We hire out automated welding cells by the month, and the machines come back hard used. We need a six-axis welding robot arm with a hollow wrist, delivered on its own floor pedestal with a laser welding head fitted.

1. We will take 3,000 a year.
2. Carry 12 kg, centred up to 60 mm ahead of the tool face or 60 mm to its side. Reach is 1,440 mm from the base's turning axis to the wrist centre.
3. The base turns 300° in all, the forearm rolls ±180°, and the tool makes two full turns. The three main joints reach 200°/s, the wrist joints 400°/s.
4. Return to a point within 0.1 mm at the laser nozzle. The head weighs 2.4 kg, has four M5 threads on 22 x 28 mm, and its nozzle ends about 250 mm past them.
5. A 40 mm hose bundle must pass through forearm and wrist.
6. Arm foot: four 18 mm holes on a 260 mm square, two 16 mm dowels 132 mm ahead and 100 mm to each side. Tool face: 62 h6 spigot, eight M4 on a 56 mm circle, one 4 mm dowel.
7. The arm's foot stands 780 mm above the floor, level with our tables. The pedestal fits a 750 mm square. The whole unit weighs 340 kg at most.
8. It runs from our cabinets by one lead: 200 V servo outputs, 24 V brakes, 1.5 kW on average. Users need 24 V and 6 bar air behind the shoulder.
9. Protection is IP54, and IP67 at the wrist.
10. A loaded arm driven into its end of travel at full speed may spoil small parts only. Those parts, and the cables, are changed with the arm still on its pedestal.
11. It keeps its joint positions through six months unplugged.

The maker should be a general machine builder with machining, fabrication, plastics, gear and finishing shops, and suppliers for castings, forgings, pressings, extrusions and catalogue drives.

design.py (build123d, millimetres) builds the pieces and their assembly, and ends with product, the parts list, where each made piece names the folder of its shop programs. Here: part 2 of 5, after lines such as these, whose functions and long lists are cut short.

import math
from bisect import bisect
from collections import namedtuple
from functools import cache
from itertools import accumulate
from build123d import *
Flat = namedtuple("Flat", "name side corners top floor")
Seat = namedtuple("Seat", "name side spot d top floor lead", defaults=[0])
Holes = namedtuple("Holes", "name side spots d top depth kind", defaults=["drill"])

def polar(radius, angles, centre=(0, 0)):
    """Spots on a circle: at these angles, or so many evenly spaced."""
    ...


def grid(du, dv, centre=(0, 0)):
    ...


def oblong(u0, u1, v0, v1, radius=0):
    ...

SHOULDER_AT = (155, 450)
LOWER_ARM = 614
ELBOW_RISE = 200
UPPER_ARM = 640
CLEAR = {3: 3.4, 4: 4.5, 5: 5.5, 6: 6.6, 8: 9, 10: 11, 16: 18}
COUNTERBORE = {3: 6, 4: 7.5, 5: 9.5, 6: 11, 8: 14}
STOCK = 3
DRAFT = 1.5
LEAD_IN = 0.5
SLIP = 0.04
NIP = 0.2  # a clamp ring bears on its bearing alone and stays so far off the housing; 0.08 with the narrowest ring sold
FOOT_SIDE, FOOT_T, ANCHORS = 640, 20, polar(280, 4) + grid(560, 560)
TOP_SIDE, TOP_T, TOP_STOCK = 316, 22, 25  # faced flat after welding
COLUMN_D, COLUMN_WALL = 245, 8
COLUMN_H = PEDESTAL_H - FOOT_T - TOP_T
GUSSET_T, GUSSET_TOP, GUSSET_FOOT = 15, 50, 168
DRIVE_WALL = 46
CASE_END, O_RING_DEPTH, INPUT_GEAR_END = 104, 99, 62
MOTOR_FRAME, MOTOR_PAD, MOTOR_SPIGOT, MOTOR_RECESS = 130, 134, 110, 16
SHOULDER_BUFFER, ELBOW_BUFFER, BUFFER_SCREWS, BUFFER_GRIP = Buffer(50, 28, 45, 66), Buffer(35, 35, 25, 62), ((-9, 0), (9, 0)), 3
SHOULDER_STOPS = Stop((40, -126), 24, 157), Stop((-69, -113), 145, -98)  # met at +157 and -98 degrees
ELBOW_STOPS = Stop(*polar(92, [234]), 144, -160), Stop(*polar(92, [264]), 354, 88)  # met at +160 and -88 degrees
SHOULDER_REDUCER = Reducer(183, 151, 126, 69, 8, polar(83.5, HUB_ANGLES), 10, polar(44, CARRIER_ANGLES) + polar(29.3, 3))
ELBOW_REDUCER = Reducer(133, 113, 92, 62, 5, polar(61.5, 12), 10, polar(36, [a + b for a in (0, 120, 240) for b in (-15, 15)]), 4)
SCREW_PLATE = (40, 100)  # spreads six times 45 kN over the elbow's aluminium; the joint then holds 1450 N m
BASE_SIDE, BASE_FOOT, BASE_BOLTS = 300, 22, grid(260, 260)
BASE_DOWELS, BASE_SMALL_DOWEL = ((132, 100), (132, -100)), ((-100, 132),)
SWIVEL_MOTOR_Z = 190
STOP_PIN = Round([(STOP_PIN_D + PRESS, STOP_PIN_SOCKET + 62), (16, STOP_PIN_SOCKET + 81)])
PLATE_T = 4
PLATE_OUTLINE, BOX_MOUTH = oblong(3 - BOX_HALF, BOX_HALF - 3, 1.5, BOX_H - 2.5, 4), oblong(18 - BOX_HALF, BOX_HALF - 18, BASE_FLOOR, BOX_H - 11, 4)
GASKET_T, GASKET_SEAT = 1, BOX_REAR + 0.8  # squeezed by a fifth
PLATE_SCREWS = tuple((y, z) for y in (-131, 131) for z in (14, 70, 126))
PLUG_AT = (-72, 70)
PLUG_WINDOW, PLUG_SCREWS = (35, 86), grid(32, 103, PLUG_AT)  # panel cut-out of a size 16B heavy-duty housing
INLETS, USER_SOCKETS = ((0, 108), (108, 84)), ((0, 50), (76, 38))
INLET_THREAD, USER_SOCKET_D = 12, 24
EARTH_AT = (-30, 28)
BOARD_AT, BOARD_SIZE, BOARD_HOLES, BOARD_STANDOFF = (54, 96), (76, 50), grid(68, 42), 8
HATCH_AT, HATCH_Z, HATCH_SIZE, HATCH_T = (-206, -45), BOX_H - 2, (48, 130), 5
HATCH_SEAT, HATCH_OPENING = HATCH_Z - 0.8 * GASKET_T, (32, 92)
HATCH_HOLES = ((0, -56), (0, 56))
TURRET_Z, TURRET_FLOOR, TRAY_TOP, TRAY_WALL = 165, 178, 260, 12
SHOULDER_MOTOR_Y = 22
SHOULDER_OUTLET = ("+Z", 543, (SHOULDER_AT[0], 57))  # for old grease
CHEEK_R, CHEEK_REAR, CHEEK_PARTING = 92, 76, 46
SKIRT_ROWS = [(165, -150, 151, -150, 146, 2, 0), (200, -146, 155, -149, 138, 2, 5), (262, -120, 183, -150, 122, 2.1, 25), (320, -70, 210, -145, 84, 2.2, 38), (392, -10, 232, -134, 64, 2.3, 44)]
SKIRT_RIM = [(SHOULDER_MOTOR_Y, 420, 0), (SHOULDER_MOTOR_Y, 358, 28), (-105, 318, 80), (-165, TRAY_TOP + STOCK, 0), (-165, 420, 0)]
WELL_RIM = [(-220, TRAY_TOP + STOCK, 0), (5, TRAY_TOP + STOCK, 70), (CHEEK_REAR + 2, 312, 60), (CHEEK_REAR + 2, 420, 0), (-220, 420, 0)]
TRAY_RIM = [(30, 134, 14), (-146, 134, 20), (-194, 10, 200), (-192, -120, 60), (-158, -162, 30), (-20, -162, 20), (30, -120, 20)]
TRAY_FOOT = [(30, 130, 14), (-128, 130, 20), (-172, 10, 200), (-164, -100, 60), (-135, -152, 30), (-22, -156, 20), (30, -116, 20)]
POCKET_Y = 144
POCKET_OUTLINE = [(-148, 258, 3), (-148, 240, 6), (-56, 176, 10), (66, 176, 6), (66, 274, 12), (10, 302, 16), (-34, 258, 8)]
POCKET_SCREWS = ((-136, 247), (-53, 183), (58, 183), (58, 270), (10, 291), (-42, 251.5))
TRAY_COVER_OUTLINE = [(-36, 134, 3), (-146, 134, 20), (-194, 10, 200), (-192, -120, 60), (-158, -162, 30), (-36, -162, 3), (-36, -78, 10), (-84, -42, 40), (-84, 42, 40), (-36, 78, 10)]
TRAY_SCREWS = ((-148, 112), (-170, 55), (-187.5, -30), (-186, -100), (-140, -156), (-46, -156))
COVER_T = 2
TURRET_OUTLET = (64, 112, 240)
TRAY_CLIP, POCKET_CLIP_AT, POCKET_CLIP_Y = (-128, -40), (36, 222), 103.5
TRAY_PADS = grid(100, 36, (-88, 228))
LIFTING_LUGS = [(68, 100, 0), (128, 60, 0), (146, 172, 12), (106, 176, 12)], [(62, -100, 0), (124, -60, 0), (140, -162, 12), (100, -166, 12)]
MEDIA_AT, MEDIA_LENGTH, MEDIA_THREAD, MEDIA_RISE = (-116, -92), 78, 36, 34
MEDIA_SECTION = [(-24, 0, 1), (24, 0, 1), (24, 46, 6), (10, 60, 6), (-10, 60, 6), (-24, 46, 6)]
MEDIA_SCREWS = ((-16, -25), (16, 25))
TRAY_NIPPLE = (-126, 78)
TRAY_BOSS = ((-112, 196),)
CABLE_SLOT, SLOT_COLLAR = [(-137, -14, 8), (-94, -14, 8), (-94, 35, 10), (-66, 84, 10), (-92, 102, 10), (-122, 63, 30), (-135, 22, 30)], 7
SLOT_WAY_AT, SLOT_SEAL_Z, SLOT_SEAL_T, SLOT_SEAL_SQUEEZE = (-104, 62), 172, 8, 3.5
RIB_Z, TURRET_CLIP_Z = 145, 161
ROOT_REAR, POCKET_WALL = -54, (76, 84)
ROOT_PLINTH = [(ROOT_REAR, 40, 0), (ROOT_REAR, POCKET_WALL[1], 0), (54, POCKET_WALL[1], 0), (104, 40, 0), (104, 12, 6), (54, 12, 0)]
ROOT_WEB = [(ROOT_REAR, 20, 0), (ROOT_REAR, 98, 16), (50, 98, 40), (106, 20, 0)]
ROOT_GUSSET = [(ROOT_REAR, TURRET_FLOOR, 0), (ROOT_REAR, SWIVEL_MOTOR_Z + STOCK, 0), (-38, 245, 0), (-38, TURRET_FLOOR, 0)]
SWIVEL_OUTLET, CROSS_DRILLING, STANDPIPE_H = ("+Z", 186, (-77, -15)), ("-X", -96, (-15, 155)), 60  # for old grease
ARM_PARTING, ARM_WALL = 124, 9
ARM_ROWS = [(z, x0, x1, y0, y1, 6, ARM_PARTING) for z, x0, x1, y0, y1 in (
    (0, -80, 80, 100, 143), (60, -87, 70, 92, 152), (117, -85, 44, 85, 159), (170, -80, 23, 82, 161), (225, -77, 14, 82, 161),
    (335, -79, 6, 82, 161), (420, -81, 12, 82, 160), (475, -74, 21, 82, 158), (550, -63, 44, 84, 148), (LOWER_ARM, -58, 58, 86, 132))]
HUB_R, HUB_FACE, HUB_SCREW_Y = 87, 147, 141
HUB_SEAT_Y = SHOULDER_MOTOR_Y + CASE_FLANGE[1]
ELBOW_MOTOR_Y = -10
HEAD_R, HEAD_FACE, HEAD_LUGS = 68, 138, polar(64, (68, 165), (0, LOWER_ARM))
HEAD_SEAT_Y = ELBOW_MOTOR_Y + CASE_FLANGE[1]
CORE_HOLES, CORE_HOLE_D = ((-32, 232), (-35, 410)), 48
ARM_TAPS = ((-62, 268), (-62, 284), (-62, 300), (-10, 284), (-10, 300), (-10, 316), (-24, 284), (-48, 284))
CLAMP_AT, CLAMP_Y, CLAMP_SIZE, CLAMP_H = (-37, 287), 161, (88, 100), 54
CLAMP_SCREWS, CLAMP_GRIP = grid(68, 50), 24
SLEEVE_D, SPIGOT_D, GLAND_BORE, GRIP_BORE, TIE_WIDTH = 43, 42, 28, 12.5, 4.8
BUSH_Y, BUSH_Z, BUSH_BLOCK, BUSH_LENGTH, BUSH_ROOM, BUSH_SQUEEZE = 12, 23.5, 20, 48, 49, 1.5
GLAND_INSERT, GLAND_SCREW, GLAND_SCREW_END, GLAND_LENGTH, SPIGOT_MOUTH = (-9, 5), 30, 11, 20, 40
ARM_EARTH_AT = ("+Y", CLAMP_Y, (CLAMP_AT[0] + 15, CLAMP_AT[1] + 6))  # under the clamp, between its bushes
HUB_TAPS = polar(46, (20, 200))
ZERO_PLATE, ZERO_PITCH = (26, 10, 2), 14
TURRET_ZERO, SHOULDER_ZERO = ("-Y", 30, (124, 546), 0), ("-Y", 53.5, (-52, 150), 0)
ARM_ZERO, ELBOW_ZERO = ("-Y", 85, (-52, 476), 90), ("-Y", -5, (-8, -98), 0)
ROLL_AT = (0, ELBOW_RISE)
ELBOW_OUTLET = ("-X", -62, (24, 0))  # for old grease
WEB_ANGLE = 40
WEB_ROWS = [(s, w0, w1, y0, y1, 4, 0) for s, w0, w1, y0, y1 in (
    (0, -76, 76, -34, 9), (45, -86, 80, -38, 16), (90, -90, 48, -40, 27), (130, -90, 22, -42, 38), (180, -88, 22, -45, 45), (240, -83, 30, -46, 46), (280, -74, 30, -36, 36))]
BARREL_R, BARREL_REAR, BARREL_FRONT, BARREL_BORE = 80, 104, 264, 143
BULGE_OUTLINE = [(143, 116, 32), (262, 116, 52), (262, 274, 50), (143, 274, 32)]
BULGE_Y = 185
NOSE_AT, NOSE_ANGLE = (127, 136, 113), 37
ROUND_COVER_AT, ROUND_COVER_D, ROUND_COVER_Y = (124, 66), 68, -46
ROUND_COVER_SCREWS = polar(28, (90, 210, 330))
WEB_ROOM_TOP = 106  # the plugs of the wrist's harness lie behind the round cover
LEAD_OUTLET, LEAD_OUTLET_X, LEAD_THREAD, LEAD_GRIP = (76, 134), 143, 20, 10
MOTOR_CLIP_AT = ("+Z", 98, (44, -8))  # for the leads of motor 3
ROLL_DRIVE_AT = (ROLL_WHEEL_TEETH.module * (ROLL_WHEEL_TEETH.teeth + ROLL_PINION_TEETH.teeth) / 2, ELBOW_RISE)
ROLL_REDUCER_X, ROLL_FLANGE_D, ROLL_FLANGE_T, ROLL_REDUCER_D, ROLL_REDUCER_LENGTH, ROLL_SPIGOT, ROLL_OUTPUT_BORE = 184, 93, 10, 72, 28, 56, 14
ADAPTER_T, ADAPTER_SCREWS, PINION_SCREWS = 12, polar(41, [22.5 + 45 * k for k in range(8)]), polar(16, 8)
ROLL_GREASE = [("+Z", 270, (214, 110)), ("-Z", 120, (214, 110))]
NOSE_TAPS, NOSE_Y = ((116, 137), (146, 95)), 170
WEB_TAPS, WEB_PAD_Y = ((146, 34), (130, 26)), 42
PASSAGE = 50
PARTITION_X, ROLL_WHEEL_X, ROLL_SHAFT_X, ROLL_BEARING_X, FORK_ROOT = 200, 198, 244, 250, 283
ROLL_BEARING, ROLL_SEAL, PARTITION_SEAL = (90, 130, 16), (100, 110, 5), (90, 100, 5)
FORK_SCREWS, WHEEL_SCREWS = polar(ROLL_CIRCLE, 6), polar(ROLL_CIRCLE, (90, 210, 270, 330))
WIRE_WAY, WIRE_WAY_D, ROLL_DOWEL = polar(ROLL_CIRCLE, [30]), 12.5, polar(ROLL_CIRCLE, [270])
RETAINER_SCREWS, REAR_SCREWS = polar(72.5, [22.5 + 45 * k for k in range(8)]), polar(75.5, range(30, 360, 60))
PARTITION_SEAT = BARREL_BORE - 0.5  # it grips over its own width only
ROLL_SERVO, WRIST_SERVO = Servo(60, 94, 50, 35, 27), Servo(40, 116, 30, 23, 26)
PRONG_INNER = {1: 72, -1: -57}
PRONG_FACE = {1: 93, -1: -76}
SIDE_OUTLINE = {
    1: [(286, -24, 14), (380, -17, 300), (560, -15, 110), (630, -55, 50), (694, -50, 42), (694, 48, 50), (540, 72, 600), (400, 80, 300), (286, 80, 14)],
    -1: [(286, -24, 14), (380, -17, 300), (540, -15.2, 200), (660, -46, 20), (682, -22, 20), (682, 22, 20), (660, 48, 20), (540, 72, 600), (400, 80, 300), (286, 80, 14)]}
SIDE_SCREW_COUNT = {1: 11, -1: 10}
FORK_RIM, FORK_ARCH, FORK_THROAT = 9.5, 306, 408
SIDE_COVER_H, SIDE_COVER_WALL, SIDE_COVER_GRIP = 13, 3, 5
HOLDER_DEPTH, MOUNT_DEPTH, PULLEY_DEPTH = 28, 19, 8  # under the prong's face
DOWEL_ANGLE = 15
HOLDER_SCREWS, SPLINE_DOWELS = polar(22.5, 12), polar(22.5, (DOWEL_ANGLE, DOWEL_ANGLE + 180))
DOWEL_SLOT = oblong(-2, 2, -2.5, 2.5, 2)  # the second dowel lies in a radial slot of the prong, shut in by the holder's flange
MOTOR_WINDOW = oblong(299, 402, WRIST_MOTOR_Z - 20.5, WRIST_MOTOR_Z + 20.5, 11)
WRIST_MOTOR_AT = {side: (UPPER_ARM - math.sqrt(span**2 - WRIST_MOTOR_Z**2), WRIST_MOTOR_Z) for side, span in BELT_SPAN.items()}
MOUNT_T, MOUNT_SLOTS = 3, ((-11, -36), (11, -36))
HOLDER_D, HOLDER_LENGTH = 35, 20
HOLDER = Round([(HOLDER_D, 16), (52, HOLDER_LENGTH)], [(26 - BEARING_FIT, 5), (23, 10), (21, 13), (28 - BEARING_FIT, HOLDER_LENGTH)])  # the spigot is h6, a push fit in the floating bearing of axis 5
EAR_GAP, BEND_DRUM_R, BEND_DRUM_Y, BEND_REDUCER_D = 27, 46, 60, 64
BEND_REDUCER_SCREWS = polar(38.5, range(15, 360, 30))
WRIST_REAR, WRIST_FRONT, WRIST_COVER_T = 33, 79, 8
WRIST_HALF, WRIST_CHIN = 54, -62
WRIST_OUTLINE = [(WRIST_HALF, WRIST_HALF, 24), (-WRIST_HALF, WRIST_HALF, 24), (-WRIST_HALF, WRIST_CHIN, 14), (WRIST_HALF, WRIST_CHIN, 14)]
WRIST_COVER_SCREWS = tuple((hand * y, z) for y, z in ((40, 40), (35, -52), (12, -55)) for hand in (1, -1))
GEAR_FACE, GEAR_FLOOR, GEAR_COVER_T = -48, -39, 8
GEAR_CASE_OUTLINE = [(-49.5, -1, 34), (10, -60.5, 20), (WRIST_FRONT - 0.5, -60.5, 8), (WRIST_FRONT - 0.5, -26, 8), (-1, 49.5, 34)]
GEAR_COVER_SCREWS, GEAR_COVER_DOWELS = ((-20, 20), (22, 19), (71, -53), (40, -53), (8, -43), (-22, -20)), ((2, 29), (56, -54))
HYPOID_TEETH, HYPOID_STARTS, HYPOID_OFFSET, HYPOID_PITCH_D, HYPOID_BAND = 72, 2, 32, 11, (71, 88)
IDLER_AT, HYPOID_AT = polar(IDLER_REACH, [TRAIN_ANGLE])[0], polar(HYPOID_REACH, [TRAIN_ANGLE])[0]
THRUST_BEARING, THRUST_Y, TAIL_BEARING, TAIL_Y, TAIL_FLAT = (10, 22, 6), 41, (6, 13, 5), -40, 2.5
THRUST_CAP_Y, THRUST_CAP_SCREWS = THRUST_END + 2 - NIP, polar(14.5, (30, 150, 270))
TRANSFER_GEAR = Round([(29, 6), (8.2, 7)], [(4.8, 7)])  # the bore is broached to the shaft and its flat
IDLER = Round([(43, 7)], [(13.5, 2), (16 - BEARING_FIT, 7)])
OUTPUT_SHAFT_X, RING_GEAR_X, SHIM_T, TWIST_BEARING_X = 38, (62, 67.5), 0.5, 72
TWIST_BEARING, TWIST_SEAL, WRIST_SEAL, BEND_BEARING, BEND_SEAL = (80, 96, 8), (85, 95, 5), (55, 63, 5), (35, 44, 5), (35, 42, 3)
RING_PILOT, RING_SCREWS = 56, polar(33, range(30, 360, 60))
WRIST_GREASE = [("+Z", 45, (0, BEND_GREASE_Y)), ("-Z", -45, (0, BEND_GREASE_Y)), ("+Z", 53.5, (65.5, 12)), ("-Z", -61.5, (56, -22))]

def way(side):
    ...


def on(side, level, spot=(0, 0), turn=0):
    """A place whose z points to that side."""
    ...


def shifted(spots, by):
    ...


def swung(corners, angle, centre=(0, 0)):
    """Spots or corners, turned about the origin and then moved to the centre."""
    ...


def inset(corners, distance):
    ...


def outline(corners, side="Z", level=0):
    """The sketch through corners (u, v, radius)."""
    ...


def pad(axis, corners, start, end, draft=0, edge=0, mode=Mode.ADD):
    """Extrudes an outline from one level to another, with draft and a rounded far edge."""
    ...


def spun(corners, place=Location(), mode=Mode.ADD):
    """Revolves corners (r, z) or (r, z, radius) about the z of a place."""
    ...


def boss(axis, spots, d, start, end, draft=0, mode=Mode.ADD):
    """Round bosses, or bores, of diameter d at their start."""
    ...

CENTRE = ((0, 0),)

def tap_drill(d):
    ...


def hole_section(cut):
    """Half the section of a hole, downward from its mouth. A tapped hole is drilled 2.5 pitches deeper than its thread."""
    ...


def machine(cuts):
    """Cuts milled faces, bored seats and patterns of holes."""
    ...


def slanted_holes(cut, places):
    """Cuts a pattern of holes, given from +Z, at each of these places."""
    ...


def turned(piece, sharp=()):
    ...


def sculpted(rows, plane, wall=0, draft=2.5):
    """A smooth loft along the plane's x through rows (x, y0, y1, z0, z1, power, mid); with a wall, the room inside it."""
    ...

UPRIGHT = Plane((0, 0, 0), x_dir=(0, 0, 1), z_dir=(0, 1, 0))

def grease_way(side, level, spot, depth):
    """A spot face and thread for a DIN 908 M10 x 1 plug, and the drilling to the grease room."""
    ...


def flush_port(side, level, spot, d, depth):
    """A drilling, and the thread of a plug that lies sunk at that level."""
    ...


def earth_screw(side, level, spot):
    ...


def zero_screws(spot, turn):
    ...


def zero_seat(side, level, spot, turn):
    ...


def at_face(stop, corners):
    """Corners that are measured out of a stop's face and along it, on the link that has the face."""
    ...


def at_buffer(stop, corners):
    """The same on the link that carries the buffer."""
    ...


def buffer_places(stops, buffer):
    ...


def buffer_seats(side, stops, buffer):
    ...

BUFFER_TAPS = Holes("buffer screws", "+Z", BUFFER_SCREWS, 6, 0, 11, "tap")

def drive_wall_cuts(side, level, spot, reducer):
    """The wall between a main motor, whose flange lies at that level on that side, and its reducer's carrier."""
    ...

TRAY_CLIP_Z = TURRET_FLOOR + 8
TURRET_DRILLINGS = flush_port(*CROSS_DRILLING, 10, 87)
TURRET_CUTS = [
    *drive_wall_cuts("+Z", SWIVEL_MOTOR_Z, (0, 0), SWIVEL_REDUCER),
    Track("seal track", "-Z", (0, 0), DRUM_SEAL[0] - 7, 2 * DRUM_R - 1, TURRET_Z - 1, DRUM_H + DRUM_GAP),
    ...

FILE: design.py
def tray_body(wall, floor, top):
    levels = ((TRAY_FOOT, floor, wall), (TRAY_RIM, 208, wall + 3), (TRAY_RIM, top, wall))
    return Solid.make_loft([outline(inset(corners, by), "Z", z).outer_wire() for corners, z, by in levels], ruled=True)


def shoulder_block(mode):
    """The block under the shoulder whose two faces the buffers meet. It makes up for what their notches take from the cheek."""
    half = SHOULDER_BUFFER.length / 2 + 2
    corners = [corner for stop in SHOULDER_STOPS for corner in at_face(stop, [(0, -half, 3), (0, half, 3)])] + [(-70, -165, 10), (5, -195, 10)]
    pad("Y", swung(corners, 0, SHOULDER_AT), CHEEK_PARTING, SHOULDER_BUFFER.y + SHOULDER_BUFFER.width / 2 - 1, 1.2, mode=mode)


@cache
def turret_outside():
    x, z = SHOULDER_AT
    cheek_y = SHOULDER_MOTOR_Y + DRIVE_WALL + 3
    with BuildPart() as part:
        # Skirt, with its rim falling away from the cheek to both sides
        add(sculpted(SKIRT_ROWS, UPRIGHT, draft=0))
        pad("X", SKIRT_RIM, -250, 300, mode=Mode.SUBTRACT)
        pad("Y", WELL_RIM, -200, 200, mode=Mode.SUBTRACT)
        # Cheek
        cheek = [(CHEEK_REAR, 215, 0), (150, 215, 0), (x + CHEEK_R + 1, z - 19, 88), (x + CHEEK_R, z + CHEEK_R, 90), (CHEEK_REAR, z + CHEEK_R, 76)]
        pad("Y", cheek, CHEEK_PARTING, SHOULDER_MOTOR_Y - STOCK, 2, 8)
        pad("Y", cheek, CHEEK_PARTING, cheek_y + 2, 2, 8)
        for end in (28, 48):
            pad("Y", [(104, 505, 0), (153, 525, 0), (134, 556, 4), (112, 552, 4)], CHEEK_PARTING, end, 2)  # zero mark
        for end in (34, 69):
            pad("Y", oblong(x - 14, x + 14, z + 70, SHOULDER_OUTLET[1] + STOCK, 3), CHEEK_PARTING, end, 2)  # pad of the grease plug
        for stop in SHOULDER_STOPS:
            notch = at_face(stop, oblong(-2, 70, -SHOULDER_BUFFER.length / 2 - 7, SHOULDER_BUFFER.length / 2 + 7, 6))
            pad("Y", swung(notch, 0, SHOULDER_AT), 90, SHOULDER_BUFFER.y - SHOULDER_BUFFER.width / 2 - 4, DRAFT, mode=Mode.SUBTRACT)
        shoulder_block(Mode.ADD)
        # Cable tray, side pocket with its outlet trough, and lugs
        add(tray_body(0, TURRET_Z, TRAY_TOP + STOCK))
        pad("Y", POCKET_OUTLINE, 72, POCKET_Y + STOCK)
        pad("X", oblong(82, 170, 211, 330, 26), TURRET_OUTLET[0] + 2, 220, mode=Mode.SUBTRACT)
        for lug in LIFTING_LUGS:
            pad("Z", lug, 188, 210, 4, 4)
        pad("Z", [(-180, -112, 0), (-180, -60, 0), (-226, -76, 5), (-222, -102, 5)], 203, 212)
        for u, _ in TRAY_PADS[:2]:
            pad("Y", oblong(u - 14, u + 14, 192, 258, 6), -146, -170, 3)
        boss("Y", TRAY_BOSS, 21, 126, POCKET_Y + STOCK, 3)
        # Underside: reducer boss, the rib of the grease drilling, the ledge of the loop's clip, the dog's seat and the cheek's web
        boss("Z", CENTRE, 132, TURRET_Z + 1, SWIVEL_MOTOR_Z - DRIVE_WALL - 3 - STOCK, 4)
        for corners in (oblong(-97.5, -50, -26, 2, 4), oblong(-108.5, -52, -9, 12, 4), oblong(40, 110, -36, 36, 20), ROOT_WEB):
            pad("Z", corners, TURRET_Z + 1, RIB_Z, 2)
    return part.part


@cache
def turret_room():
    with BuildPart() as part:
        add(sculpted(SKIRT_ROWS, UPRIGHT, 11, 0))
        pad("X", oblong(-200, SHOULDER_MOTOR_Y - STOCK - 1, TURRET_FLOOR, 385), -60, 300, mode=Mode.INTERSECT)
        add(tray_body(TRAY_WALL, TURRET_FLOOR, TRAY_TOP + STOCK + 1) & Pos(-240, -80, 0) * Box(400, 400, 800, mode=Mode.PRIVATE))
        with BuildPart(mode=Mode.PRIVATE) as well:
            spun([(0, TURRET_FLOOR), (89, TURRET_FLOOR), (89, 300), (70, 345), (0, 345)], Rot(0, 0, 200))
            split(bisect_by=Plane.XZ.offset(-POCKET_WALL[0]))
        add(well.part)
        pad("Y", [(-112, 246, 3), (-112, 230, 5), (-52, 189, 8), (54, 189, 8), (54, 265, 8), (12, 286, 8), (-28, 246, 10)], POCKET_WALL[1], POCKET_Y + 10)
        for corners in ([(*corner, 28) for corner in grid(MOTOR_PAD, MOTOR_PAD)], ROOT_PLINTH):
            pad("Z", corners, TURRET_FLOOR - 1, SWIVEL_MOTOR_Z + STOCK, 2, mode=Mode.SUBTRACT)
        pad("Y", ROOT_GUSSET, *POCKET_WALL, mode=Mode.SUBTRACT)
        boss("Y", [POCKET_CLIP_AT], 18, POCKET_WALL[1], POCKET_CLIP_Y + STOCK, 3, Mode.SUBTRACT)
        boss("Z", [TRAY_CLIP], 21, TURRET_FLOOR - 1, TRAY_CLIP_Z + STOCK, 3, Mode.SUBTRACT)
        boss("Z", SWIVEL_OUTLET[2:], 24, TURRET_FLOOR - 1, SWIVEL_OUTLET[1] + STOCK, 3, Mode.SUBTRACT)
        shoulder_block(Mode.SUBTRACT)
        # A collar keeps what falls into the well out of the cable slot
        pad("Z", inset(CABLE_SLOT, -SLOT_COLLAR), TURRET_FLOOR - 1, TRAY_CLIP_Z - 1, 2, mode=Mode.SUBTRACT)
        pad("Z", CABLE_SLOT, TRAY_CLIP_Z, TURRET_CLIP_Z + STOCK)
    return part.part


@cache
def turret_casting():
    with BuildPart() as part:
        add(turret_outside())
        add(turret_room(), mode=Mode.SUBTRACT)
    return part.part


def make_turret():
    with BuildPart() as part:
        add(turret_casting())
        machine(TURRET_CUTS + TURRET_DRILLINGS)
    return part.part


def make_stop_pin():
    with BuildPart() as part:
        turned(STOP_PIN)
    return part.part


# ================================================================ Lower arm
ARM_HEAD = (0, LOWER_ARM)
ARM_GREASE = ((-24, 38), (2, LOWER_ARM + 30))
LOWER_ARM_CUTS = [
    Seat("shoulder face", "-Y", (0, 0), 192, HEAD_SEAT_Y, HUB_SEAT_Y),
    Seat("shoulder pilot", "-Y", (0, 0), SHOULDER_REDUCER.body_d + SLIP, HUB_SEAT_Y, SHOULDER_MOTOR_Y + CASE_END + 1, 1),
    Seat("carrier room", "-Y", (0, 0), SHOULDER_REDUCER.carrier_d + 6, SHOULDER_MOTOR_Y + CASE_END + 1, 139),
    Seat("elbow face", "-Y", ARM_HEAD, 142, HEAD_SEAT_Y - STOCK - 1, HEAD_SEAT_Y),
    Seat("elbow pilot", "-Y", ARM_HEAD, ELBOW_REDUCER.body_d + SLIP, HEAD_SEAT_Y, ELBOW_MOTOR_Y + CASE_END + 1, 1),
    *buffer_seats("-Y", SHOULDER_STOPS, SHOULDER_BUFFER),
    *zero_seat(*SHOULDER_ZERO),
    *zero_seat(*ARM_ZERO),
    Holes("accessory screws", "-Y", ARM_TAPS, 6, HEAD_SEAT_Y - 1, 18, "tap"),
    Holes("shoulder screw heads", "+Y", SHOULDER_REDUCER.case_spots, COUNTERBORE[8], 158, 158 - HUB_SCREW_Y, "counterbore"),
    Holes("shoulder screws", "+Y", SHOULDER_REDUCER.case_spots, CLEAR[8], HUB_SCREW_Y, HUB_SCREW_Y - HUB_SEAT_Y + 1),
    Flat("clamp seat", "+Y", oblong(-105, 30, CLAMP_AT[1] - 54, CLAMP_AT[1] + 54, 11), CLAMP_Y + STOCK + 1, CLAMP_Y),
    Holes("clamp screws", "+Y", shifted(CLAMP_SCREWS, CLAMP_AT), 6, CLAMP_Y, 13, "tap"),
    Holes("lug screws", "+Y", HEAD_LUGS, 6, HEAD_FACE, 14, "tap"),
    Holes("hub screws", "+Y", HUB_TAPS, 5, HUB_FACE + 5, 7, "tap"),
    earth_screw(*ARM_EARTH_AT),
    Holes("shoulder plug face", "+Y", ARM_GREASE[:1], 16, HUB_FACE + 10, 7, "counterbore"),
    Holes("shoulder grease way", "+Y", ARM_GREASE[:1], 10, HUB_FACE + 3, 15, "tap"),
    Holes("elbow plug face", "+Y", ARM_GREASE[1:], 16, HEAD_FACE + 6, 4, "counterbore"),
    Holes("elbow grease way", "+Y", ARM_GREASE[1:], 10, HEAD_FACE + 2, 22, "tap"),
]
LOWER_ARM_DRILLINGS = [Holes("elbow case screws", "-Y", shifted(ELBOW_REDUCER.case_spots, ARM_HEAD), 5, HEAD_SEAT_Y, 16, "tap")]


@cache
def lower_arm_outside():
    seat = HUB_SEAT_Y - STOCK
    with BuildPart() as part:
        add(sculpted(ARM_ROWS, UPRIGHT))
        # Scoops in which the harness swings, and the relief round the shoulder reducer
        spun([(0, HUB_FACE - 1), (40, HUB_FACE - 1, 20), (62, 175), (0, 175)], on("+Y", 0, (-16, 92), 100), Mode.SUBTRACT)
        spun([(0, 143), (34, 143, 20), (56, 175), (0, 175)], on("+Y", 0, (2, 528), 10), Mode.SUBTRACT)
        boss("Y", CENTRE, 188, 70, seat, 3, Mode.SUBTRACT)
        # Shoulder hub with a lobe for each group of screws
        spun([(0, seat), (HUB_R - 0.5, seat), (HUB_R, ARM_PARTING), (HUB_R - 1, HUB_FACE, 4), (62, HUB_FACE, 3), (57, HUB_FACE + 5, 3), (0, HUB_FACE + 5)], on("+Y", 0, turn=-90))
        for hand in (1, -1):
            for first, last in ((41, 91), (105, 131), (145, 171)):
                rim = polar(96, [90 + hand * (first + (last - first) * k / 3) for k in range(4)])
                lobe = [(*polar(72, [90 + hand * (first - 3)])[0], 0), (*rim[0], 5), (*rim[1], 40), (*rim[2], 40), (*rim[3], 5), (*polar(72, [90 + hand * (last + 3)])[0], 0)]
                pad("Y", lobe, ARM_PARTING, HUB_FACE - 2.5, 2)
                pad("Y", lobe, ARM_PARTING, seat, 2)
        # Elbow hub and clamp pad
        spun([(0, HEAD_SEAT_Y - STOCK), (HEAD_R - 0.5, HEAD_SEAT_Y - STOCK), (HEAD_R + 0.7, ARM_PARTING), (HEAD_R - 0.5, HEAD_FACE, 13), (0, HEAD_FACE)], on("+Y", 0, ARM_HEAD, 90))
        for end in (HEAD_FACE - 2, 98):
            boss("Y", HEAD_LUGS, 20, ARM_PARTING, end, 3)
        boss("Y", ARM_GREASE[1:], 25, HEAD_FACE - 1, HEAD_FACE + 5, 10)
        clamp = oblong(CLAMP_AT[0] - 44, CLAMP_AT[0] + 44, CLAMP_AT[1] - 51, CLAMP_AT[1] + 51, 10)
        pad("Y", clamp, ARM_PARTING, CLAMP_Y + STOCK, DRAFT)
        pad("Y", clamp, ARM_PARTING, ARM_PARTING - 16, 25)
        # The wedge that backs the shoulder's buffers, and the lug that the elbow's meet
        (ahead, behind), back = SHOULDER_STOPS, SHOULDER_BUFFER.height - 3.5
        wedge = [*at_buffer(ahead, [(back, 26, 3), (back, -27, 4)]), (-60, 172, 30), *at_buffer(behind, [(back, 26, 4), (back, -26, 3)])]
        pad("Y", wedge, ARM_PARTING, SHOULDER_BUFFER.y - SHOULDER_BUFFER.width / 2, 1.2)
        (behind, ahead), half = ELBOW_STOPS, ELBOW_BUFFER.length / 2
        lug = at_face(behind, [(0, 1 - half, 2), (0, half + 4, 4)]) + at_face(ahead, [(0, -half - 4, 4), (0, half - 1, 2)])
        pad("Y", swung(lug, 0, ARM_HEAD), ARM_PARTING - 20, ELBOW_BUFFER.y - ELBOW_BUFFER.width / 2, 1.2)
    return part.part


def grease_rooms():
    with BuildPart() as part:
        spun([(0, 100), (66, 100), (62, 136, 5), (0, 136)], on("+Y", 0))
        spun([(0, 70), (54, 70), (49, 124, 12), (0, 124)], on("+Y", 0, ARM_HEAD))
    return part.solids().sort_by(Axis.Z)


@cache
def lower_arm_room():
    rows = [(140, -82, 32, 84, 150, 4, ARM_PARTING), *((*r[:5], 4, r[6]) for r in ARM_ROWS[3:7]), (475, -74, 21, 82, 148, 4, 120), (535, -64, 38, 84, 141, 4, 115)]
    with BuildPart() as part:
        add(sculpted(rows, UPRIGHT, ARM_WALL))
        boss("Y", CORE_HOLES, CORE_HOLE_D + 1, 104, 50, 2)
    return part.part


def lower_arm_casting():
    with BuildPart() as part:
        add(lower_arm_outside())
        add([lower_arm_room(), *grease_rooms()], mode=Mode.SUBTRACT)
    return part.part


def make_lower_arm():
    with BuildPart() as part:
        add(lower_arm_casting())
        machine(LOWER_ARM_CUTS + LOWER_ARM_DRILLINGS)
        slanted_holes(BUFFER_TAPS, buffer_places(SHOULDER_STOPS, SHOULDER_BUFFER))
    return part.part


HARNESS_CLAMP_CUTS = [
    Flat("feet", "-Z", oblong(-80, 80, -85, 85, 32), -2, 0),
    Holes("screw heads", "+Z", CLAMP_SCREWS, COUNTERBORE[6], CLAMP_GRIP + 2, 2, "counterbore"),
    Holes("screws", "+Z", CLAMP_SCREWS, CLEAR[6], CLAMP_GRIP, CLAMP_GRIP + 0.5),
    Holes("accessory screws", "+Z", grid(36, 40), 5, CLAMP_H, 8, "tap"),
]


def harness_clamp_outside():
    w, h = CLAMP_SIZE[0] / 2, CLAMP_SIZE[1] / 2
    with BuildPart() as part:
        loft([outline(oblong(-w + a, w - a, -h + b, h - b, 8), "Z", z) for a, b, z in ((0, 0, -2), (1, 2, 26), (12, 16, CLAMP_H))], ruled=True)
        for x, y in CLAMP_SCREWS:
            notch = [outline(oblong(*sorted((x - math.copysign(half, x), 2 * x)), y - half, y + half, half - 0.5), "Z", z) for half, z in ((7, CLAMP_GRIP + 1.5), (8, CLAMP_H + 1))]
            loft(notch, ruled=True, mode=Mode.SUBTRACT)
    return part.part


def clamp_arch(foot, height):
    r = SLEEVE_D / 2
    return [(-r - 1, foot, 0), (r + 1, foot, 0), (r - 0.8, height, r - 0.5), (-r + 0.8, height, r - 0.5)]


def harness_clamp_channel():
    with BuildPart() as part:
        pad("Y", clamp_arch(-2, BUSH_Z + SLEEVE_D / 2), -60, 60)
        for end in (-1, 1):
            pad("Y", clamp_arch(-2, BUSH_ROOM), end * (BUSH_Y - 0.3), end * (BUSH_Y + BUSH_BLOCK + 0.3))  # pocket of a bush
    return part.part


def make_harness_clamp():
    with BuildPart() as part:
        add(harness_clamp_outside())
        add(harness_clamp_channel(), mode=Mode.SUBTRACT)
        machine(HARNESS_CLAMP_CUTS)
    return part.part


@cache
def make_clamp_bush():
    """It stands higher than the clamp's arch, so that the screws close its slit on the bundle. Its mouth flares to spare the wires."""
    with BuildPart() as part:
        pad("Z", clamp_arch(-BUSH_Z, BUSH_ROOM + BUSH_SQUEEZE - BUSH_Z), 0, BUSH_BLOCK)
        spun([(0, BUSH_BLOCK), (SPIGOT_D / 2, BUSH_BLOCK), (SPIGOT_D / 2, BUSH_LENGTH), (0, BUSH_LENGTH)])
        spun([(0, 0), (GRIP_BORE / 2, 0), (GRIP_BORE / 2, BUSH_BLOCK + 7, 16), (16, BUSH_LENGTH - 10), (SPIGOT_MOUTH / 2, BUSH_LENGTH), (0, BUSH_LENGTH)], mode=Mode.SUBTRACT)
        pad("Z", oblong(0, SLEEVE_D, -1, 1), 0, BUSH_LENGTH, mode=Mode.SUBTRACT)
    return part.part


# ================================================================ Elbow housing
WEB = Plane((0, 0, 0), x_dir=(math.cos(math.radians(WEB_ANGLE)), 0, math.sin(math.radians(WEB_ANGLE))), z_dir=(0, -1, 0))
NOSE = Pos(NOSE_AT) * Rot(0, -90 - NOSE_ANGLE, 0)
GEAR_CAP, GEAR_CAP_X = (47, 7), 255
ELBOW_CUTS = [
    *drive_wall_cuts("-Y", ELBOW_MOTOR_Y, (0, 0), ELBOW_REDUCER),
    Seat("cover face", "-Y", ROUND_COVER_AT, ROUND_COVER_D + 8, ROUND_COVER_Y - STOCK - 1, ROUND_COVER_Y),
    Holes("cover screws", "-Y", shifted(ROUND_COVER_SCREWS, ROUND_COVER_AT), 4, ROUND_COVER_Y, 9, "tap"),
    *buffer_seats("+Y", ELBOW_STOPS, ELBOW_BUFFER),
    Holes("nose screws", "+Y", NOSE_TAPS, 4, NOSE_Y, 6, "tap"),
    Holes("web screws", "+Y", WEB_TAPS, 4, WEB_PAD_Y, 8, "tap"),
    *zero_seat(*ELBOW_ZERO),
    Flat("clip face", "-Y", oblong(20, 78, MOTOR_CLIP_AT[1], MOTOR_CLIP_AT[1] + 24, 10.5), -20, -0.5),
    Seat("front face", "+X", ROLL_AT, 176, BARREL_FRONT + STOCK + 1, BARREL_FRONT - NIP),
    Seat("bearing seat", "+X", ROLL_AT, ROLL_BEARING[1] + SLIP, BARREL_FRONT - NIP, ROLL_BEARING_X, LEAD_IN),
    Holes("retainer screws", "+X", shifted(RETAINER_SCREWS, ROLL_AT), 5, BARREL_FRONT, 11, "tap"),
    Seat("cap face", "+X", ROLL_DRIVE_AT, GEAR_CAP[0] + 7, BARREL_FRONT, GEAR_CAP_X),
    Seat("cap seat", "+X", ROLL_DRIVE_AT, GEAR_CAP[0], GEAR_CAP_X, 240, LEAD_IN),
    Seat("rear face", "-X", ROLL_AT, 172, BARREL_REAR - STOCK - 1, BARREL_REAR),
    Seat("cable chamber", "-X", ROLL_AT, BARREL_BORE, BARREL_REAR, PARTITION_X - 1, LEAD_IN),
    Seat("partition seat", "-X", ROLL_AT, PARTITION_SEAT, PARTITION_X - 1, PARTITION_X + 8, 0.2),
    Seat("wheel way", "-X", ROLL_AT, 140.5, PARTITION_X + 8, PARTITION_X + 11),
    Holes("rear screws", "-X", shifted(REAR_SCREWS, ROLL_AT), 4, BARREL_REAR, 11, "tap"),
    Seat("motor bay", "-X", ROLL_DRIVE_AT, ROLL_FLANGE_D + 0.5, BARREL_REAR - STOCK - 1, ROLL_REDUCER_X),
    Seat("O-ring recess", "-X", ROLL_DRIVE_AT, ROLL_REDUCER_D + 2.3, ROLL_REDUCER_X, ROLL_REDUCER_X + 2.1, 0.3),
    Seat("reducer seat", "-X", ROLL_DRIVE_AT, ROLL_REDUCER_D + SLIP / 2, ROLL_REDUCER_X + 2.1, PARTITION_X + 10, 0.3),
    Flat("gate face", "-X", oblong(-45, 75, -85, 85, 32), -75, -65),
    *grease_way(*ELBOW_OUTLET, 46),
    Holes("outlet face", "-X", [LEAD_OUTLET], 30, 138, LEAD_OUTLET_X - 138, "counterbore"),
    Holes("lead outlet", "-X", [LEAD_OUTLET], LEAD_THREAD, LEAD_OUTLET_X, 20, "tap"),
]
ELBOW_DRILLINGS = [
    *(cut for port in ROLL_GREASE for cut in flush_port(*port, 10, 30)),
    Holes("adapter screws", "-X", shifted(ADAPTER_SCREWS, ROLL_DRIVE_AT), 5, ROLL_REDUCER_X, 15, "tap"),
    Holes("clip screw", "+Z", MOTOR_CLIP_AT[2:], 4, MOTOR_CLIP_AT[1], 10, "tap"),
]
NOSE_CUTS = [Seat("inlet face", "+Z", (0, 0), 56, 5, 0), Holes("inlet thread", "+Z", CENTRE, 36, 0, 14, "tap")]

@cache
def elbow_outside():
    with BuildPart() as part:
        add(sculpted(WEB_ROWS, WEB))
        boss("Y", CENTRE, 166, -45, ELBOW_MOTOR_Y - STOCK, 3, Mode.SUBTRACT)
        hub = [(-68, -68, 30), (70, -72, 30), (72, 72, 30), (-68, 72, 30)]
        pad("Y", hub, 0, ELBOW_MOTOR_Y - STOCK, 3)
        pad("Y", hub, 0, ELBOW_MOTOR_Y + DRIVE_WALL + 5, 3, 8)
        mark = [(-36, -60, 0), (-28, -104, 4), (12, -110, 4), (24, -60, 0)]
        pad("Y", mark, 0, 24, 3)
        pad("Y", mark, 0, -6, 3)
        boss("X", [ROLL_AT], 2 * BARREL_R, BARREL_REAR - STOCK, BARREL_FRONT - NIP + STOCK)
        # Bulge for drive 4, with the nose that takes the harness
        pad("Y", BULGE_OUTLINE, 0, BULGE_Y, DRAFT, 26)
        pad("Y", oblong(142, 200, 114, 160, 12), 0, 106, DRAFT)
        pad("Y", [(104, 139, 7), (146, 83, 7), (200, 120, 7), (200, 147.5, 7), (122, 147.5, 7)], 102, NOSE_Y, 0, 5)
        pad("Y", [(112, 92, 4), (154, 78, 4), (192, 128, 4), (122, 128, 4)], -20, ROUND_COVER_Y - 1, 3)  # flat for the foundry's number
        boss("Y", [ROUND_COVER_AT], ROUND_COVER_D + 4, -10, ROUND_COVER_Y - STOCK, 3)
        boss("Y", WEB_TAPS, 13, 28, WEB_PAD_Y, 3)
        # The lug that backs the buffers, and the ledge of the clip
        (over, under), back, half = ELBOW_STOPS, ELBOW_BUFFER.height - 3.5, ELBOW_BUFFER.length / 2 + 3
        seat = [(back, -half, 3), (back, half, 3)]
        lug = [*at_buffer(over, seat), *((*spot, 30) for spot in polar(108, (47, 19))), *at_buffer(under, seat), (*polar(73, [33])[0], 60)]
        pad("Y", lug, 0, ELBOW_BUFFER.y + ELBOW_BUFFER.width / 2, 1.2)
        pad("Y", oblong(35, 63, 84, MOTOR_CLIP_AT[1] + 2, 3), 0, -16, 2)
        # Accessory pad
        for end in (-34, 30):
            pad("Y", oblong(112, 136, 262, 292, 4), 0, end, 3)
    return part.part


@cache
def elbow_room():
    """Cable chamber, gear chambers, motor bay, cable duct and its way down to the hollow of the web"""
    with BuildPart() as part:
        spun([(0, 70), (67, 70), (67, PARTITION_X + 8), (72, PARTITION_X + 10), (72, 240, 4), (59, 240), (59, 300), (0, 300)], on("+X", 0, ROLL_AT, 100))
        bay = [(0, 70), (43.5, 70), (43.5, ROLL_REDUCER_X - STOCK), (33, ROLL_REDUCER_X - STOCK), (33, PARTITION_X + 9.5), (57, PARTITION_X + 9.5, 2), (57, 241, 9), (0, 241)]
        spun(bay, on("+X", 0, ROLL_DRIVE_AT, 180))
        pad("Y", oblong(PARTITION_X + 9, 242, ELBOW_RISE - 56, ELBOW_RISE + 56, 4), 20, 84)
        pad("Y", [(PARTITION_X + 8.5, 128, 4), (249, 128, 36), (249, 262, 36), (PARTITION_X + 8.5, 262, 4)], 82, 162, 0, 3)
        pad("X", oblong(83, 171, ELBOW_RISE - 48, ELBOW_RISE + 60, 12), 70, ROLL_REDUCER_X - STOCK - 0.5)
        pad("Y", oblong(153, 196, 124, 145, 6), 15, 158)
        pad("Y", oblong(153, 186, WEB_ROOM_TOP, 140), -15, 24)
        pad("Y", [(123, 135, 4), (149, 100, 6), (184, 126, 4), (180, 142, 4), (134, 142, 4)], 114, 160)
    return part.part


@cache
def elbow_web_room():
    with BuildPart() as part:
        pad("Y", [(98, 36, 10), (120, 16, 10), (212, WEB_ROOM_TOP, 4), (118, WEB_ROOM_TOP, 10), (98, 80, 10)], -27, 26)
        boss("Y", [ROUND_COVER_AT], 45, -20, -85, 2)
    return part.part


@cache
def elbow_casting():
    with BuildPart() as part:
        add(elbow_outside())
        add([elbow_room(), elbow_web_room()], mode=Mode.SUBTRACT)
    return part.part


def make_elbow_housing():
    with BuildPart() as part:
        add(elbow_casting())
        machine(ELBOW_CUTS + ELBOW_DRILLINGS)
        slanted_holes(BUFFER_TAPS, buffer_places(ELBOW_STOPS, ELBOW_BUFFER))
        face, thread = NOSE_CUTS
        spun([(0, 0), (face.d / 2, 0), (face.d / 2, face.top), (0, face.top)], NOSE, Mode.SUBTRACT)
        spun(hole_section(thread), NOSE, Mode.SUBTRACT)
    return part.part


# ================================================================ Forked upper arm
BEND_AT = (UPPER_ARM, 0)
OUTWARD = {1: "+Y", -1: "-Y"}


def sunk(side, depth):
    """The y that lies so deep under a prong's face."""
    return PRONG_FACE[side] - side * depth


@cache
def side_screws(side):
    rim = outline(inset(SIDE_OUTLINE[side], FORK_RIM / 2)).outer_wire()
    count = SIDE_SCREW_COUNT[side]
    return tuple((round(p.X, 1), round(p.Y, 1)) for p in (rim.position_at((k + 0.15) / count) for k in range(count)))


def prong_cuts(side):
    out, face, (x, z) = OUTWARD[side], PRONG_FACE[side], WRIST_MOTOR_AT[side]
    seat = sunk(side, HOLDER_DEPTH - HOLDER.outer[0][1])
    wall = abs(seat - PRONG_INNER[side])
    dowel, slot = shifted(SPLINE_DOWELS, BEND_AT)
    return [
        Flat("cover face", out, oblong(245, 735, -95, 120, 32), sunk(side, -STOCK - 1), face),
        Holes("cover screws", out, side_screws(side), 4, face, 8.5, "tap"),
        Seat("holder face", out, BEND_AT, 55, face, seat),
        Seat("holder seat", out, BEND_AT, HOLDER_D + SLIP, seat, PRONG_INNER[side] - side * (STOCK + 1), LEAD_IN),
        *([Holes("holder screws", out, shifted(HOLDER_SCREWS, BEND_AT), CLEAR[3], seat, wall + 1), Holes("spline dowel", out, [dowel], 4, seat, wall + 3, "ream"),
           Flat("dowel slot", out, swung(DOWEL_SLOT, DOWEL_ANGLE + 90, slot), seat, seat - wall - 1)]
          if side > 0 else [Holes("holder screws", out, shifted(HOLDER_SCREWS[::2], BEND_AT), 3, seat, wall + 1.5, "tap")]),
        Flat("motor seat", out, oblong(x - 25, x + 25, z - 52, z + 20.5, 4), face, sunk(side, MOUNT_DEPTH)),
        Flat("motor window", out, MOTOR_WINDOW, face, 8 - side),
        Flat("flange room", out, oblong(x - 23, x + 23, z - 20.5, z + 20.5, 4), sunk(side, MOUNT_DEPTH), sunk(side, MOUNT_DEPTH + 7)),
        Holes("mount screws", out, shifted(MOUNT_SLOTS, (x, z)), 5, sunk(side, MOUNT_DEPTH), 10, "tap"),
    ]


WRIST_GAP = [(495, PRONG_INNER[-1], 11), (715, PRONG_INNER[-1], 11), (715, PRONG_INNER[1], 11), (582, PRONG_INNER[1], 11)]
FORK_CUTS = [
    Flat("inner faces", "+Z", WRIST_GAP, 80, 0),
    Flat("inner faces", "-Z", WRIST_GAP, -58, 0),
    *prong_cuts(1),
    *prong_cuts(-1),
    Seat("root face", "-X", (0, 0), 170, FORK_ROOT - STOCK - 1, FORK_ROOT),
    Seat("root pilot", "-X", (0, 0), 58, FORK_ROOT, FORK_ROOT + 4, LEAD_IN),
    Holes("root screws", "-X", FORK_SCREWS, 6, FORK_ROOT, 14, "tap"),
    Holes("root dowel", "-X", ROLL_DOWEL, 6, FORK_ROOT, 10, "ream"),
    Holes("wire way", "-X", WIRE_WAY, WIRE_WAY_D, FORK_ROOT, 24),
]


@cache
def fork_outside():
    with BuildPart() as part:
        for side in (1, -1):
            pad("Y", SIDE_OUTLINE[side], 0, sunk(side, -STOCK))
        spun([(0, FORK_ROOT - STOCK), (78, FORK_ROOT - STOCK), (78, 296, 5), (44, 332, 70), (14, 400), (0, 400)], on("+X", 0, turn=90))
        # The gap between the prongs opens upward and downward from the parting
        near, far = PRONG_INNER[1], PRONG_INNER[-1]
        gap = [(FORK_THROAT - 1, far + 8, 48), (560, far + 1, 200), (720, far + 1, 0), (720, near - 1, 0), (570, near - 1, 150), (FORK_THROAT - 1, 49, 48)]
        for start in (-90, 90):
            pad("Z", gap, start, 0, DRAFT, mode=Mode.SUBTRACT)
    return part.part


def fork_passage():
    """The arch under the motors, and the bore of the root."""
    with BuildPart() as part:
        pad("X", [(-62, -90, 0), (62, -90, 0), (19, 25.5, 25), (-19, 25.5, 25)], FORK_ARCH, 450)
        boss("X", CENTRE, PASSAGE + 1.5, 270, 420)
    return part.part


@cache
def fork_room():
    """Motor window, belt pockets and wire pocket"""
    with BuildPart() as part:
        pad("Y", inset(MOTOR_WINDOW, 2), -100, 120)
        for side in (1, -1):
            pad("Y", inset(SIDE_OUTLINE[side], FORK_RIM), sunk(side, 10), sunk(side, -25))
        pad("X", [(19.4, 33, 0), (24, 17, 3), (34, 2, 4), (100, 2, 0), (100, 33, 0)], 301.5, 350)
    return part.part


@cache
def fork_casting():
    with BuildPart() as part:
        add(fork_outside())
        add(fork_passage(), mode=Mode.SUBTRACT)
        add(fork_room(), mode=Mode.SUBTRACT)
    return part.part


def make_upper_arm():
    with BuildPart() as part:
        add(fork_casting())
        machine(FORK_CUTS)
    return part.part


def side_cover_outside(side):
    with BuildPart() as part:
        pad("Y", SIDE_OUTLINE[side], PRONG_FACE[side], sunk(side, -SIDE_COVER_H), 10, 3)
        boss("Y", side_screws(side), 9.6, sunk(side, -SIDE_COVER_H - 1), sunk(side, -SIDE_COVER_GRIP), 3, Mode.SUBTRACT)
    return part.part


def side_cover_room(side):
    with BuildPart() as part:
        pad("Y", inset(SIDE_OUTLINE[side], SIDE_COVER_WALL), PRONG_FACE[side], sunk(side, SIDE_COVER_WALL - SIDE_COVER_H), 10, 1)
        boss("Y", side_screws(side), 14, sunk(side, -SIDE_COVER_H), sunk(side, 1), 4, Mode.SUBTRACT)
    return part.part


def side_cover(side):
    with BuildPart() as part:
        add(side_cover_outside(side))
        add(side_cover_room(side), mode=Mode.SUBTRACT)
        boss("Y", side_screws(side), 5, PRONG_FACE[side], sunk(side, -SIDE_COVER_GRIP), 3, Mode.SUBTRACT)
    return part.part


def make_bend_cover():
    return side_cover(1)


def make_twist_cover():
    return side_cover(-1)


# ================================================================ Wrist body
RING_ROOM_X = RING_GEAR_X[0] - 2.5
WRIST_CUTS = [
    Flat("front face", "+X", oblong(-95, 95, -105, 95, 32), WRIST_FRONT + STOCK + 1, WRIST_FRONT - NIP),
    Seat("bearing seat", "+X", (0, 0), TWIST_BEARING[1] + SLIP / 2, WRIST_FRONT - NIP, TWIST_BEARING_X, LEAD_IN),
    Seat("ring room", "+X", (0, 0), HYPOID_BAND[1] + 2, TWIST_BEARING_X, RING_ROOM_X),
    Seat("seal way", "+X", (0, 0), WRIST_SEAL[1] + 3, RING_ROOM_X, OUTPUT_SHAFT_X + 7),
    Seat("seal seat", "+X", (0, 0), WRIST_SEAL[1], OUTPUT_SHAFT_X + 7, OUTPUT_SHAFT_X + 1, LEAD_IN),
    Seat("hub room", "+X", (0, 0), WRIST_SEAL[0] + 3, OUTPUT_SHAFT_X + 1, OUTPUT_SHAFT_X - 1),
    Holes("cover screws", "+X", WRIST_COVER_SCREWS, 4, WRIST_FRONT, 8, "tap"),
    Seat("reducer face", "+Y", (0, 0), 104, BEND_DRUM_Y + STOCK, BEND_DRUM_Y),
    Seat("reducer seat", "+Y", (0, 0), BEND_REDUCER_D + SLIP, BEND_DRUM_Y, 34, LEAD_IN),
    Holes("reducer screws", "+Y", BEND_REDUCER_SCREWS, 3, BEND_DRUM_Y, 10, "tap"),
    Seat("cap face", "+Y", HYPOID_AT, 40, BEND_DRUM_Y + 1, THRUST_CAP_Y),
    Seat("thrust bearing seat", "+Y", HYPOID_AT, THRUST_BEARING[1], THRUST_CAP_Y, THRUST_Y, LEAD_IN),
    Holes("pinion way", "+Y", [HYPOID_AT], 18, THRUST_Y, 69),
    Holes("cap screws", "+Y", shifted(THRUST_CAP_SCREWS, HYPOID_AT), 3, THRUST_CAP_Y, 7, "tap"),
    Flat("gear cover face", "-Y", [(-75, -1, 20), (5, -80, 11), (100, -80, 11), (100, -45, 11), (-22, 71, 20)], -56, GEAR_FACE),
    Seat("bearing relief", "-Y", (0, 0), 41, GEAR_FACE, GEAR_FACE + 1),
    Seat("pinion room", "-Y", (0, 0), 28, GEAR_FACE, GEAR_FLOOR),
    Seat("idler room", "-Y", IDLER_AT, IDLER.outer[0][0] + 3, GEAR_FACE, GEAR_FLOOR),
    Seat("gear room", "-Y", HYPOID_AT, TRANSFER_GEAR.outer[0][0] + 2.5, GEAR_FACE, TAIL_Y),
    Seat("tail bearing seat", "-Y", HYPOID_AT, TAIL_BEARING[1], TAIL_Y, TAIL_Y + TAIL_BEARING[2] + 0.3, 0.3),
    Holes("tail way", "-Y", [HYPOID_AT], 11, TAIL_Y + TAIL_BEARING[2], 8),
    Holes("gear cover screws", "-Y", GEAR_COVER_SCREWS, 3, GEAR_FACE, 6.5, "tap"),
    Holes("idler pin", "-Y", [IDLER_AT], 8, GEAR_FLOOR, 7.5, "ream"),
]
WRIST_DRILLINGS = [cut for port, depth in zip(WRIST_GREASE, (15, 15, 12, 24)) for cut in flush_port(*port, 6, depth)]
WRIST_DRILLINGS += [Holes("gear cover dowels", "-Y", GEAR_COVER_DOWELS, 4, GEAR_FACE, 7, "ream")]  # through the gear cover, which then stays with this body


@cache
def wrist_outside():
    """Parted at y = 0, with draft toward both ears."""
    rise = WRIST_HALF * math.tan(math.radians(DRAFT))
    rear, front = WRIST_REAR - 0.5, WRIST_FRONT + STOCK
    with BuildPart() as part:
        pad("X", [WRIST_OUTLINE[0], (0, WRIST_HALF + rise, 0), *WRIST_OUTLINE[1:3], (0, WRIST_CHIN - rise, 0), WRIST_OUTLINE[3]], front + 1, rear - 0.5, 0, 6)
        half = [(rear, EAR_GAP + 4, 0), (rear + 2 * rise, 2 * WRIST_HALF, 0), (front - 2 * rise, 2 * WRIST_HALF, 0)]
        plan = [*half, (front, 0, 0), *((x, -y, 0) for x, y, _ in half[::-1])]
        pad("Z", plan, -90, 90, mode=Mode.INTERSECT)
        pad("Y", inset(GEAR_CASE_OUTLINE, -0.6), -EAR_GAP, GEAR_FACE - 2, DRAFT)
        pad("Y", [(0, -43, 0), (45, -40, 0), (45, 44, 0), (0, 43, 0)], EAR_GAP + 1, 47, DRAFT)
        spun([(0, EAR_GAP), (BEND_DRUM_R + 0.5, EAR_GAP, 4), (BEND_DRUM_R - 0.5, BEND_DRUM_Y + 2), (0, BEND_DRUM_Y + 2)], on("+Y", 0))
        boss("Y", CENTRE, BEND_REDUCER_D - 4, BEND_DRUM_Y + 3, 36, 2, Mode.SUBTRACT)
        boss("Y", [HYPOID_AT], 39.5, 45, THRUST_CAP_Y + 2, 3)
        for end in (-14, 14):
            pad("Y", oblong(46, 70, WRIST_CHIN - 4, WRIST_CHIN + 6, 2.5), 0, end, 3)  # pad under the chin
    return part.part


def wrist_bore():
    with BuildPart() as part:
        spun([(0, 20), (26, 20), (26, 40), (29, 42, 2), (29, 62), (42.5, 62, 3), (42.5, 110), (0, 116)], on("+X", 0, turn=90))
    return part.part


@cache
def wrist_casting():
    with BuildPart() as part:
        add(wrist_outside())
        add(wrist_bore(), mode=Mode.SUBTRACT)
    return part.part


def make_wrist_body():
    with BuildPart() as part:
        add(wrist_casting())
        machine(WRIST_CUTS + WRIST_DRILLINGS)
    return part.part


# ================================================================ Pedestal
def make_pedestal_foot():
    with BuildPart() as part:
        with BuildSketch():
            RectangleRounded(FOOT_SIDE, FOOT_SIDE, 20)
            with Locations(*ANCHORS):
                Circle(11, mode=Mode.SUBTRACT)
        extrude(amount=FOOT_T)
    return part.part


def make_pedestal_column():
    with BuildPart() as part:
        with BuildSketch():
            Circle(COLUMN_D / 2)
            Circle(COLUMN_D / 2 - COLUMN_WALL, mode=Mode.SUBTRACT)
        extrude(amount=COLUMN_H)
    return part.part


@cache
def make_pedestal_gusset():
    with BuildPart() as part:
        with BuildSketch():
            Polygon((0, 0), (GUSSET_FOOT, 0), (GUSSET_TOP, COLUMN_H), (0, COLUMN_H), align=None)
        extrude(amount=GUSSET_T)
    return part.part


PEDESTAL_TOP_FACE = Flat("robot's seat", "+Z", [(*corner, 32) for corner in grid(TOP_SIDE + 40, TOP_SIDE + 40)], TOP_STOCK, TOP_T)
PEDESTAL_TOP_CUTS = [Holes("robot bolts", "+Z", BASE_BOLTS, 16, TOP_T, TOP_T + 4, "tap"), Holes("dowels", "+Z", BASE_DOWELS, 16, TOP_T, TOP_T + 2, "ream")]


def pedestal_top_blank():
    with BuildPart() as part:
        with BuildSketch():
            RectangleRounded(TOP_SIDE, TOP_SIDE, 8)
            Circle(40, mode=Mode.SUBTRACT)  # vent
        extrude(amount=TOP_STOCK)
    return part.part


def make_pedestal_top():
    with BuildPart() as part:
        add(pedestal_top_blank())
        machine([PEDESTAL_TOP_FACE, *PEDESTAL_TOP_CUTS])
    return part.part


# ================================================================ Plates and sheet covers
CONNECTOR_PLATE_CUTS = [
    Holes("socket and earth screws", "+Z", (*PLUG_SCREWS, EARTH_AT), 4, PLATE_T, PLATE_T + 2, "tap"),
    Holes("standoffs", "+Z", shifted(BOARD_HOLES, BOARD_AT), 4.2, PLATE_T, PLATE_T + 1),
]


def connector_plate_blank():
    with BuildPart() as part:
        with BuildSketch():
            add(outline(PLATE_OUTLINE))
            with Locations(PLUG_AT):
                RectangleRounded(*PLUG_WINDOW, 2, mode=Mode.SUBTRACT)
            for spots, d in ((PLATE_SCREWS, CLEAR[5]), (INLETS, INLET_THREAD + 0.5), (USER_SOCKETS, USER_SOCKET_D + 0.5)):
                with Locations(*spots):
                    Circle(d / 2, mode=Mode.SUBTRACT)
        extrude(amount=PLATE_T)
    return part.part


def make_connector_plate():
    with BuildPart() as part:
        add(connector_plate_blank())
        machine(CONNECTOR_PLATE_CUTS)
    return part.part


def make_connector_gasket():
    with BuildPart() as part:
        pad("Z", PLATE_OUTLINE, 0, GASKET_T)
        pad("Z", BOX_MOUTH, 0, GASKET_T, mode=Mode.SUBTRACT)
        with Locations(*PLATE_SCREWS):
            Hole(CLEAR[5] / 2)
    return part.part


def make_service_hatch():
    with BuildPart() as part:
        with BuildSketch():
            RectangleRounded(*HATCH_SIZE, 11)
            with Locations(*HATCH_HOLES):
                Circle(CLEAR[5] / 2, mode=Mode.SUBTRACT)
        extrude(amount=HATCH_T)
    return part.part


HATCH_OUTLINE, HATCH_WINDOW = ([(*corner, radius) for corner in grid(*size)] for size, radius in ((HATCH_SIZE, 11), (HATCH_OPENING, 12)))


def make_hatch_gasket():
    with BuildPart() as part:
        pad("Z", HATCH_OUTLINE, 0, GASKET_T)
        pad("Z", HATCH_WINDOW, 0, GASKET_T, mode=Mode.SUBTRACT)
        with Locations(*HATCH_HOLES):
            Hole(CLEAR[5] / 2)
    return part.part


@cache
def make_zero_plate():
    length, width, thickness = ZERO_PLATE
    with BuildPart() as part:
        with BuildSketch():
            RectangleRounded(length, width, 1.5)
            with Locations(*zero_screws((0, 0), 0)):
                Circle(CLEAR[3] / 2, mode=Mode.SUBTRACT)
        extrude(amount=thickness)
    return part.part


def holed_ring(bore, d, thickness, spots, screw):
    with BuildPart() as part:
        with BuildSketch():
            Circle(d / 2)
            Circle(bore / 2, mode=Mode.SUBTRACT)
            with Locations(*spots):
                Circle(CLEAR[screw] / 2, mode=Mode.SUBTRACT)
        extrude(amount=thickness)
    return part.part


def make_screw_plate():
    return holed_ring(*SCREW_PLATE, ELBOW_REDUCER.screw_plate, ELBOW_REDUCER.carrier_spots, ELBOW_REDUCER.carrier_screw)


def make_mesh_shim():
    """Picked for each wrist from shim steel in steps of 0.01"""
    return holed_ring(RING_PILOT + 0.4, 84, SHIM_T, RING_SCREWS, 4)


SLOT_SEAL_OUTLINE, SLOT_WAY = inset(CABLE_SLOT, -SLOT_SEAL_SQUEEZE), swung(oblong(-17, 17, -8, 8, 7), 55, SLOT_WAY_AT)


def make_slot_seal():
    """Closed-cell foam round the bundle keeps welding dust out of the cable slot"""
    with BuildPart() as part:
        pad("Z", SLOT_SEAL_OUTLINE, 0, SLOT_SEAL_T)
        pad("Z", SLOT_WAY, 0, SLOT_SEAL_T, mode=Mode.SUBTRACT)
    return part.part


def make_tray_cover():
    with BuildPart() as part:
        extrude(outline(TRAY_COVER_OUTLINE), COVER_T, dir=(0, 0, 1))
        for spots, d in ((TRAY_SCREWS + shifted(MEDIA_SCREWS, MEDIA_AT), CLEAR[5]), ([TRAY_NIPPLE], INLET_THREAD + 0.5), ([MEDIA_AT], 20)):
            with Locations(*spots):
                Hole(d / 2)
    return part.part


def make_pocket_cover():
    with BuildPart() as part:
        extrude(outline(POCKET_OUTLINE), COVER_T, dir=(0, 0, 1))
        with Locations(*POCKET_SCREWS):
            Hole(CLEAR[5] / 2)
    return part.part


def make_round_cover():
    with BuildPart() as part:
        with BuildSketch():
            Circle(ROUND_COVER_D / 2)
            with Locations(*ROUND_COVER_SCREWS):
                Circle(CLEAR[4] / 2, mode=Mode.SUBTRACT)
        extrude(amount=COVER_T)
    return part.part


SOCKET_HOUSING_CUTS = [
    Holes("screws", "-Z", MEDIA_SCREWS, 5, 0, 11, "tap"),
    Holes("wire way", "-Z", CENTRE, 16, 0, 22),
    *(Holes("socket thread", side, [(0, MEDIA_RISE)], MEDIA_THREAD, way(side) * MEDIA_LENGTH / 2, 17, "tap") for side in ("+Y", "-Y")),
]


def socket_profile():
    with BuildPart() as part:
        pad("Y", MEDIA_SECTION, -MEDIA_LENGTH / 2, MEDIA_LENGTH / 2)
        with Locations(on("+Y", 0, (0, MEDIA_RISE))):
            Hole(tap_drill(MEDIA_THREAD) / 2)
    return part.part


def make_socket_housing():
    with BuildPart() as part:
        add(socket_profile())
        machine(SOCKET_HOUSING_CUTS)
    return part.part


WRIST_MOTOR_SCREWS = polar(WRIST_SERVO.screw_r, (45, 225))


@cache
def make_motor_mount():
    """Its slots let the belt be tensioned"""
    with BuildPart() as part:
        with BuildSketch():
            with Locations((0, -14)):
                RectangleRounded(43, 68, 3)
            Circle(WRIST_SERVO.spigot_d / 2 + 0.15, mode=Mode.SUBTRACT)
            with Locations(*WRIST_MOTOR_SCREWS):
                Circle(CLEAR[3] / 2, mode=Mode.SUBTRACT)
            with Locations(*MOUNT_SLOTS):
                SlotCenterToCenter(4, CLEAR[5], mode=Mode.SUBTRACT)
        extrude(amount=MOUNT_T)
    return part.part
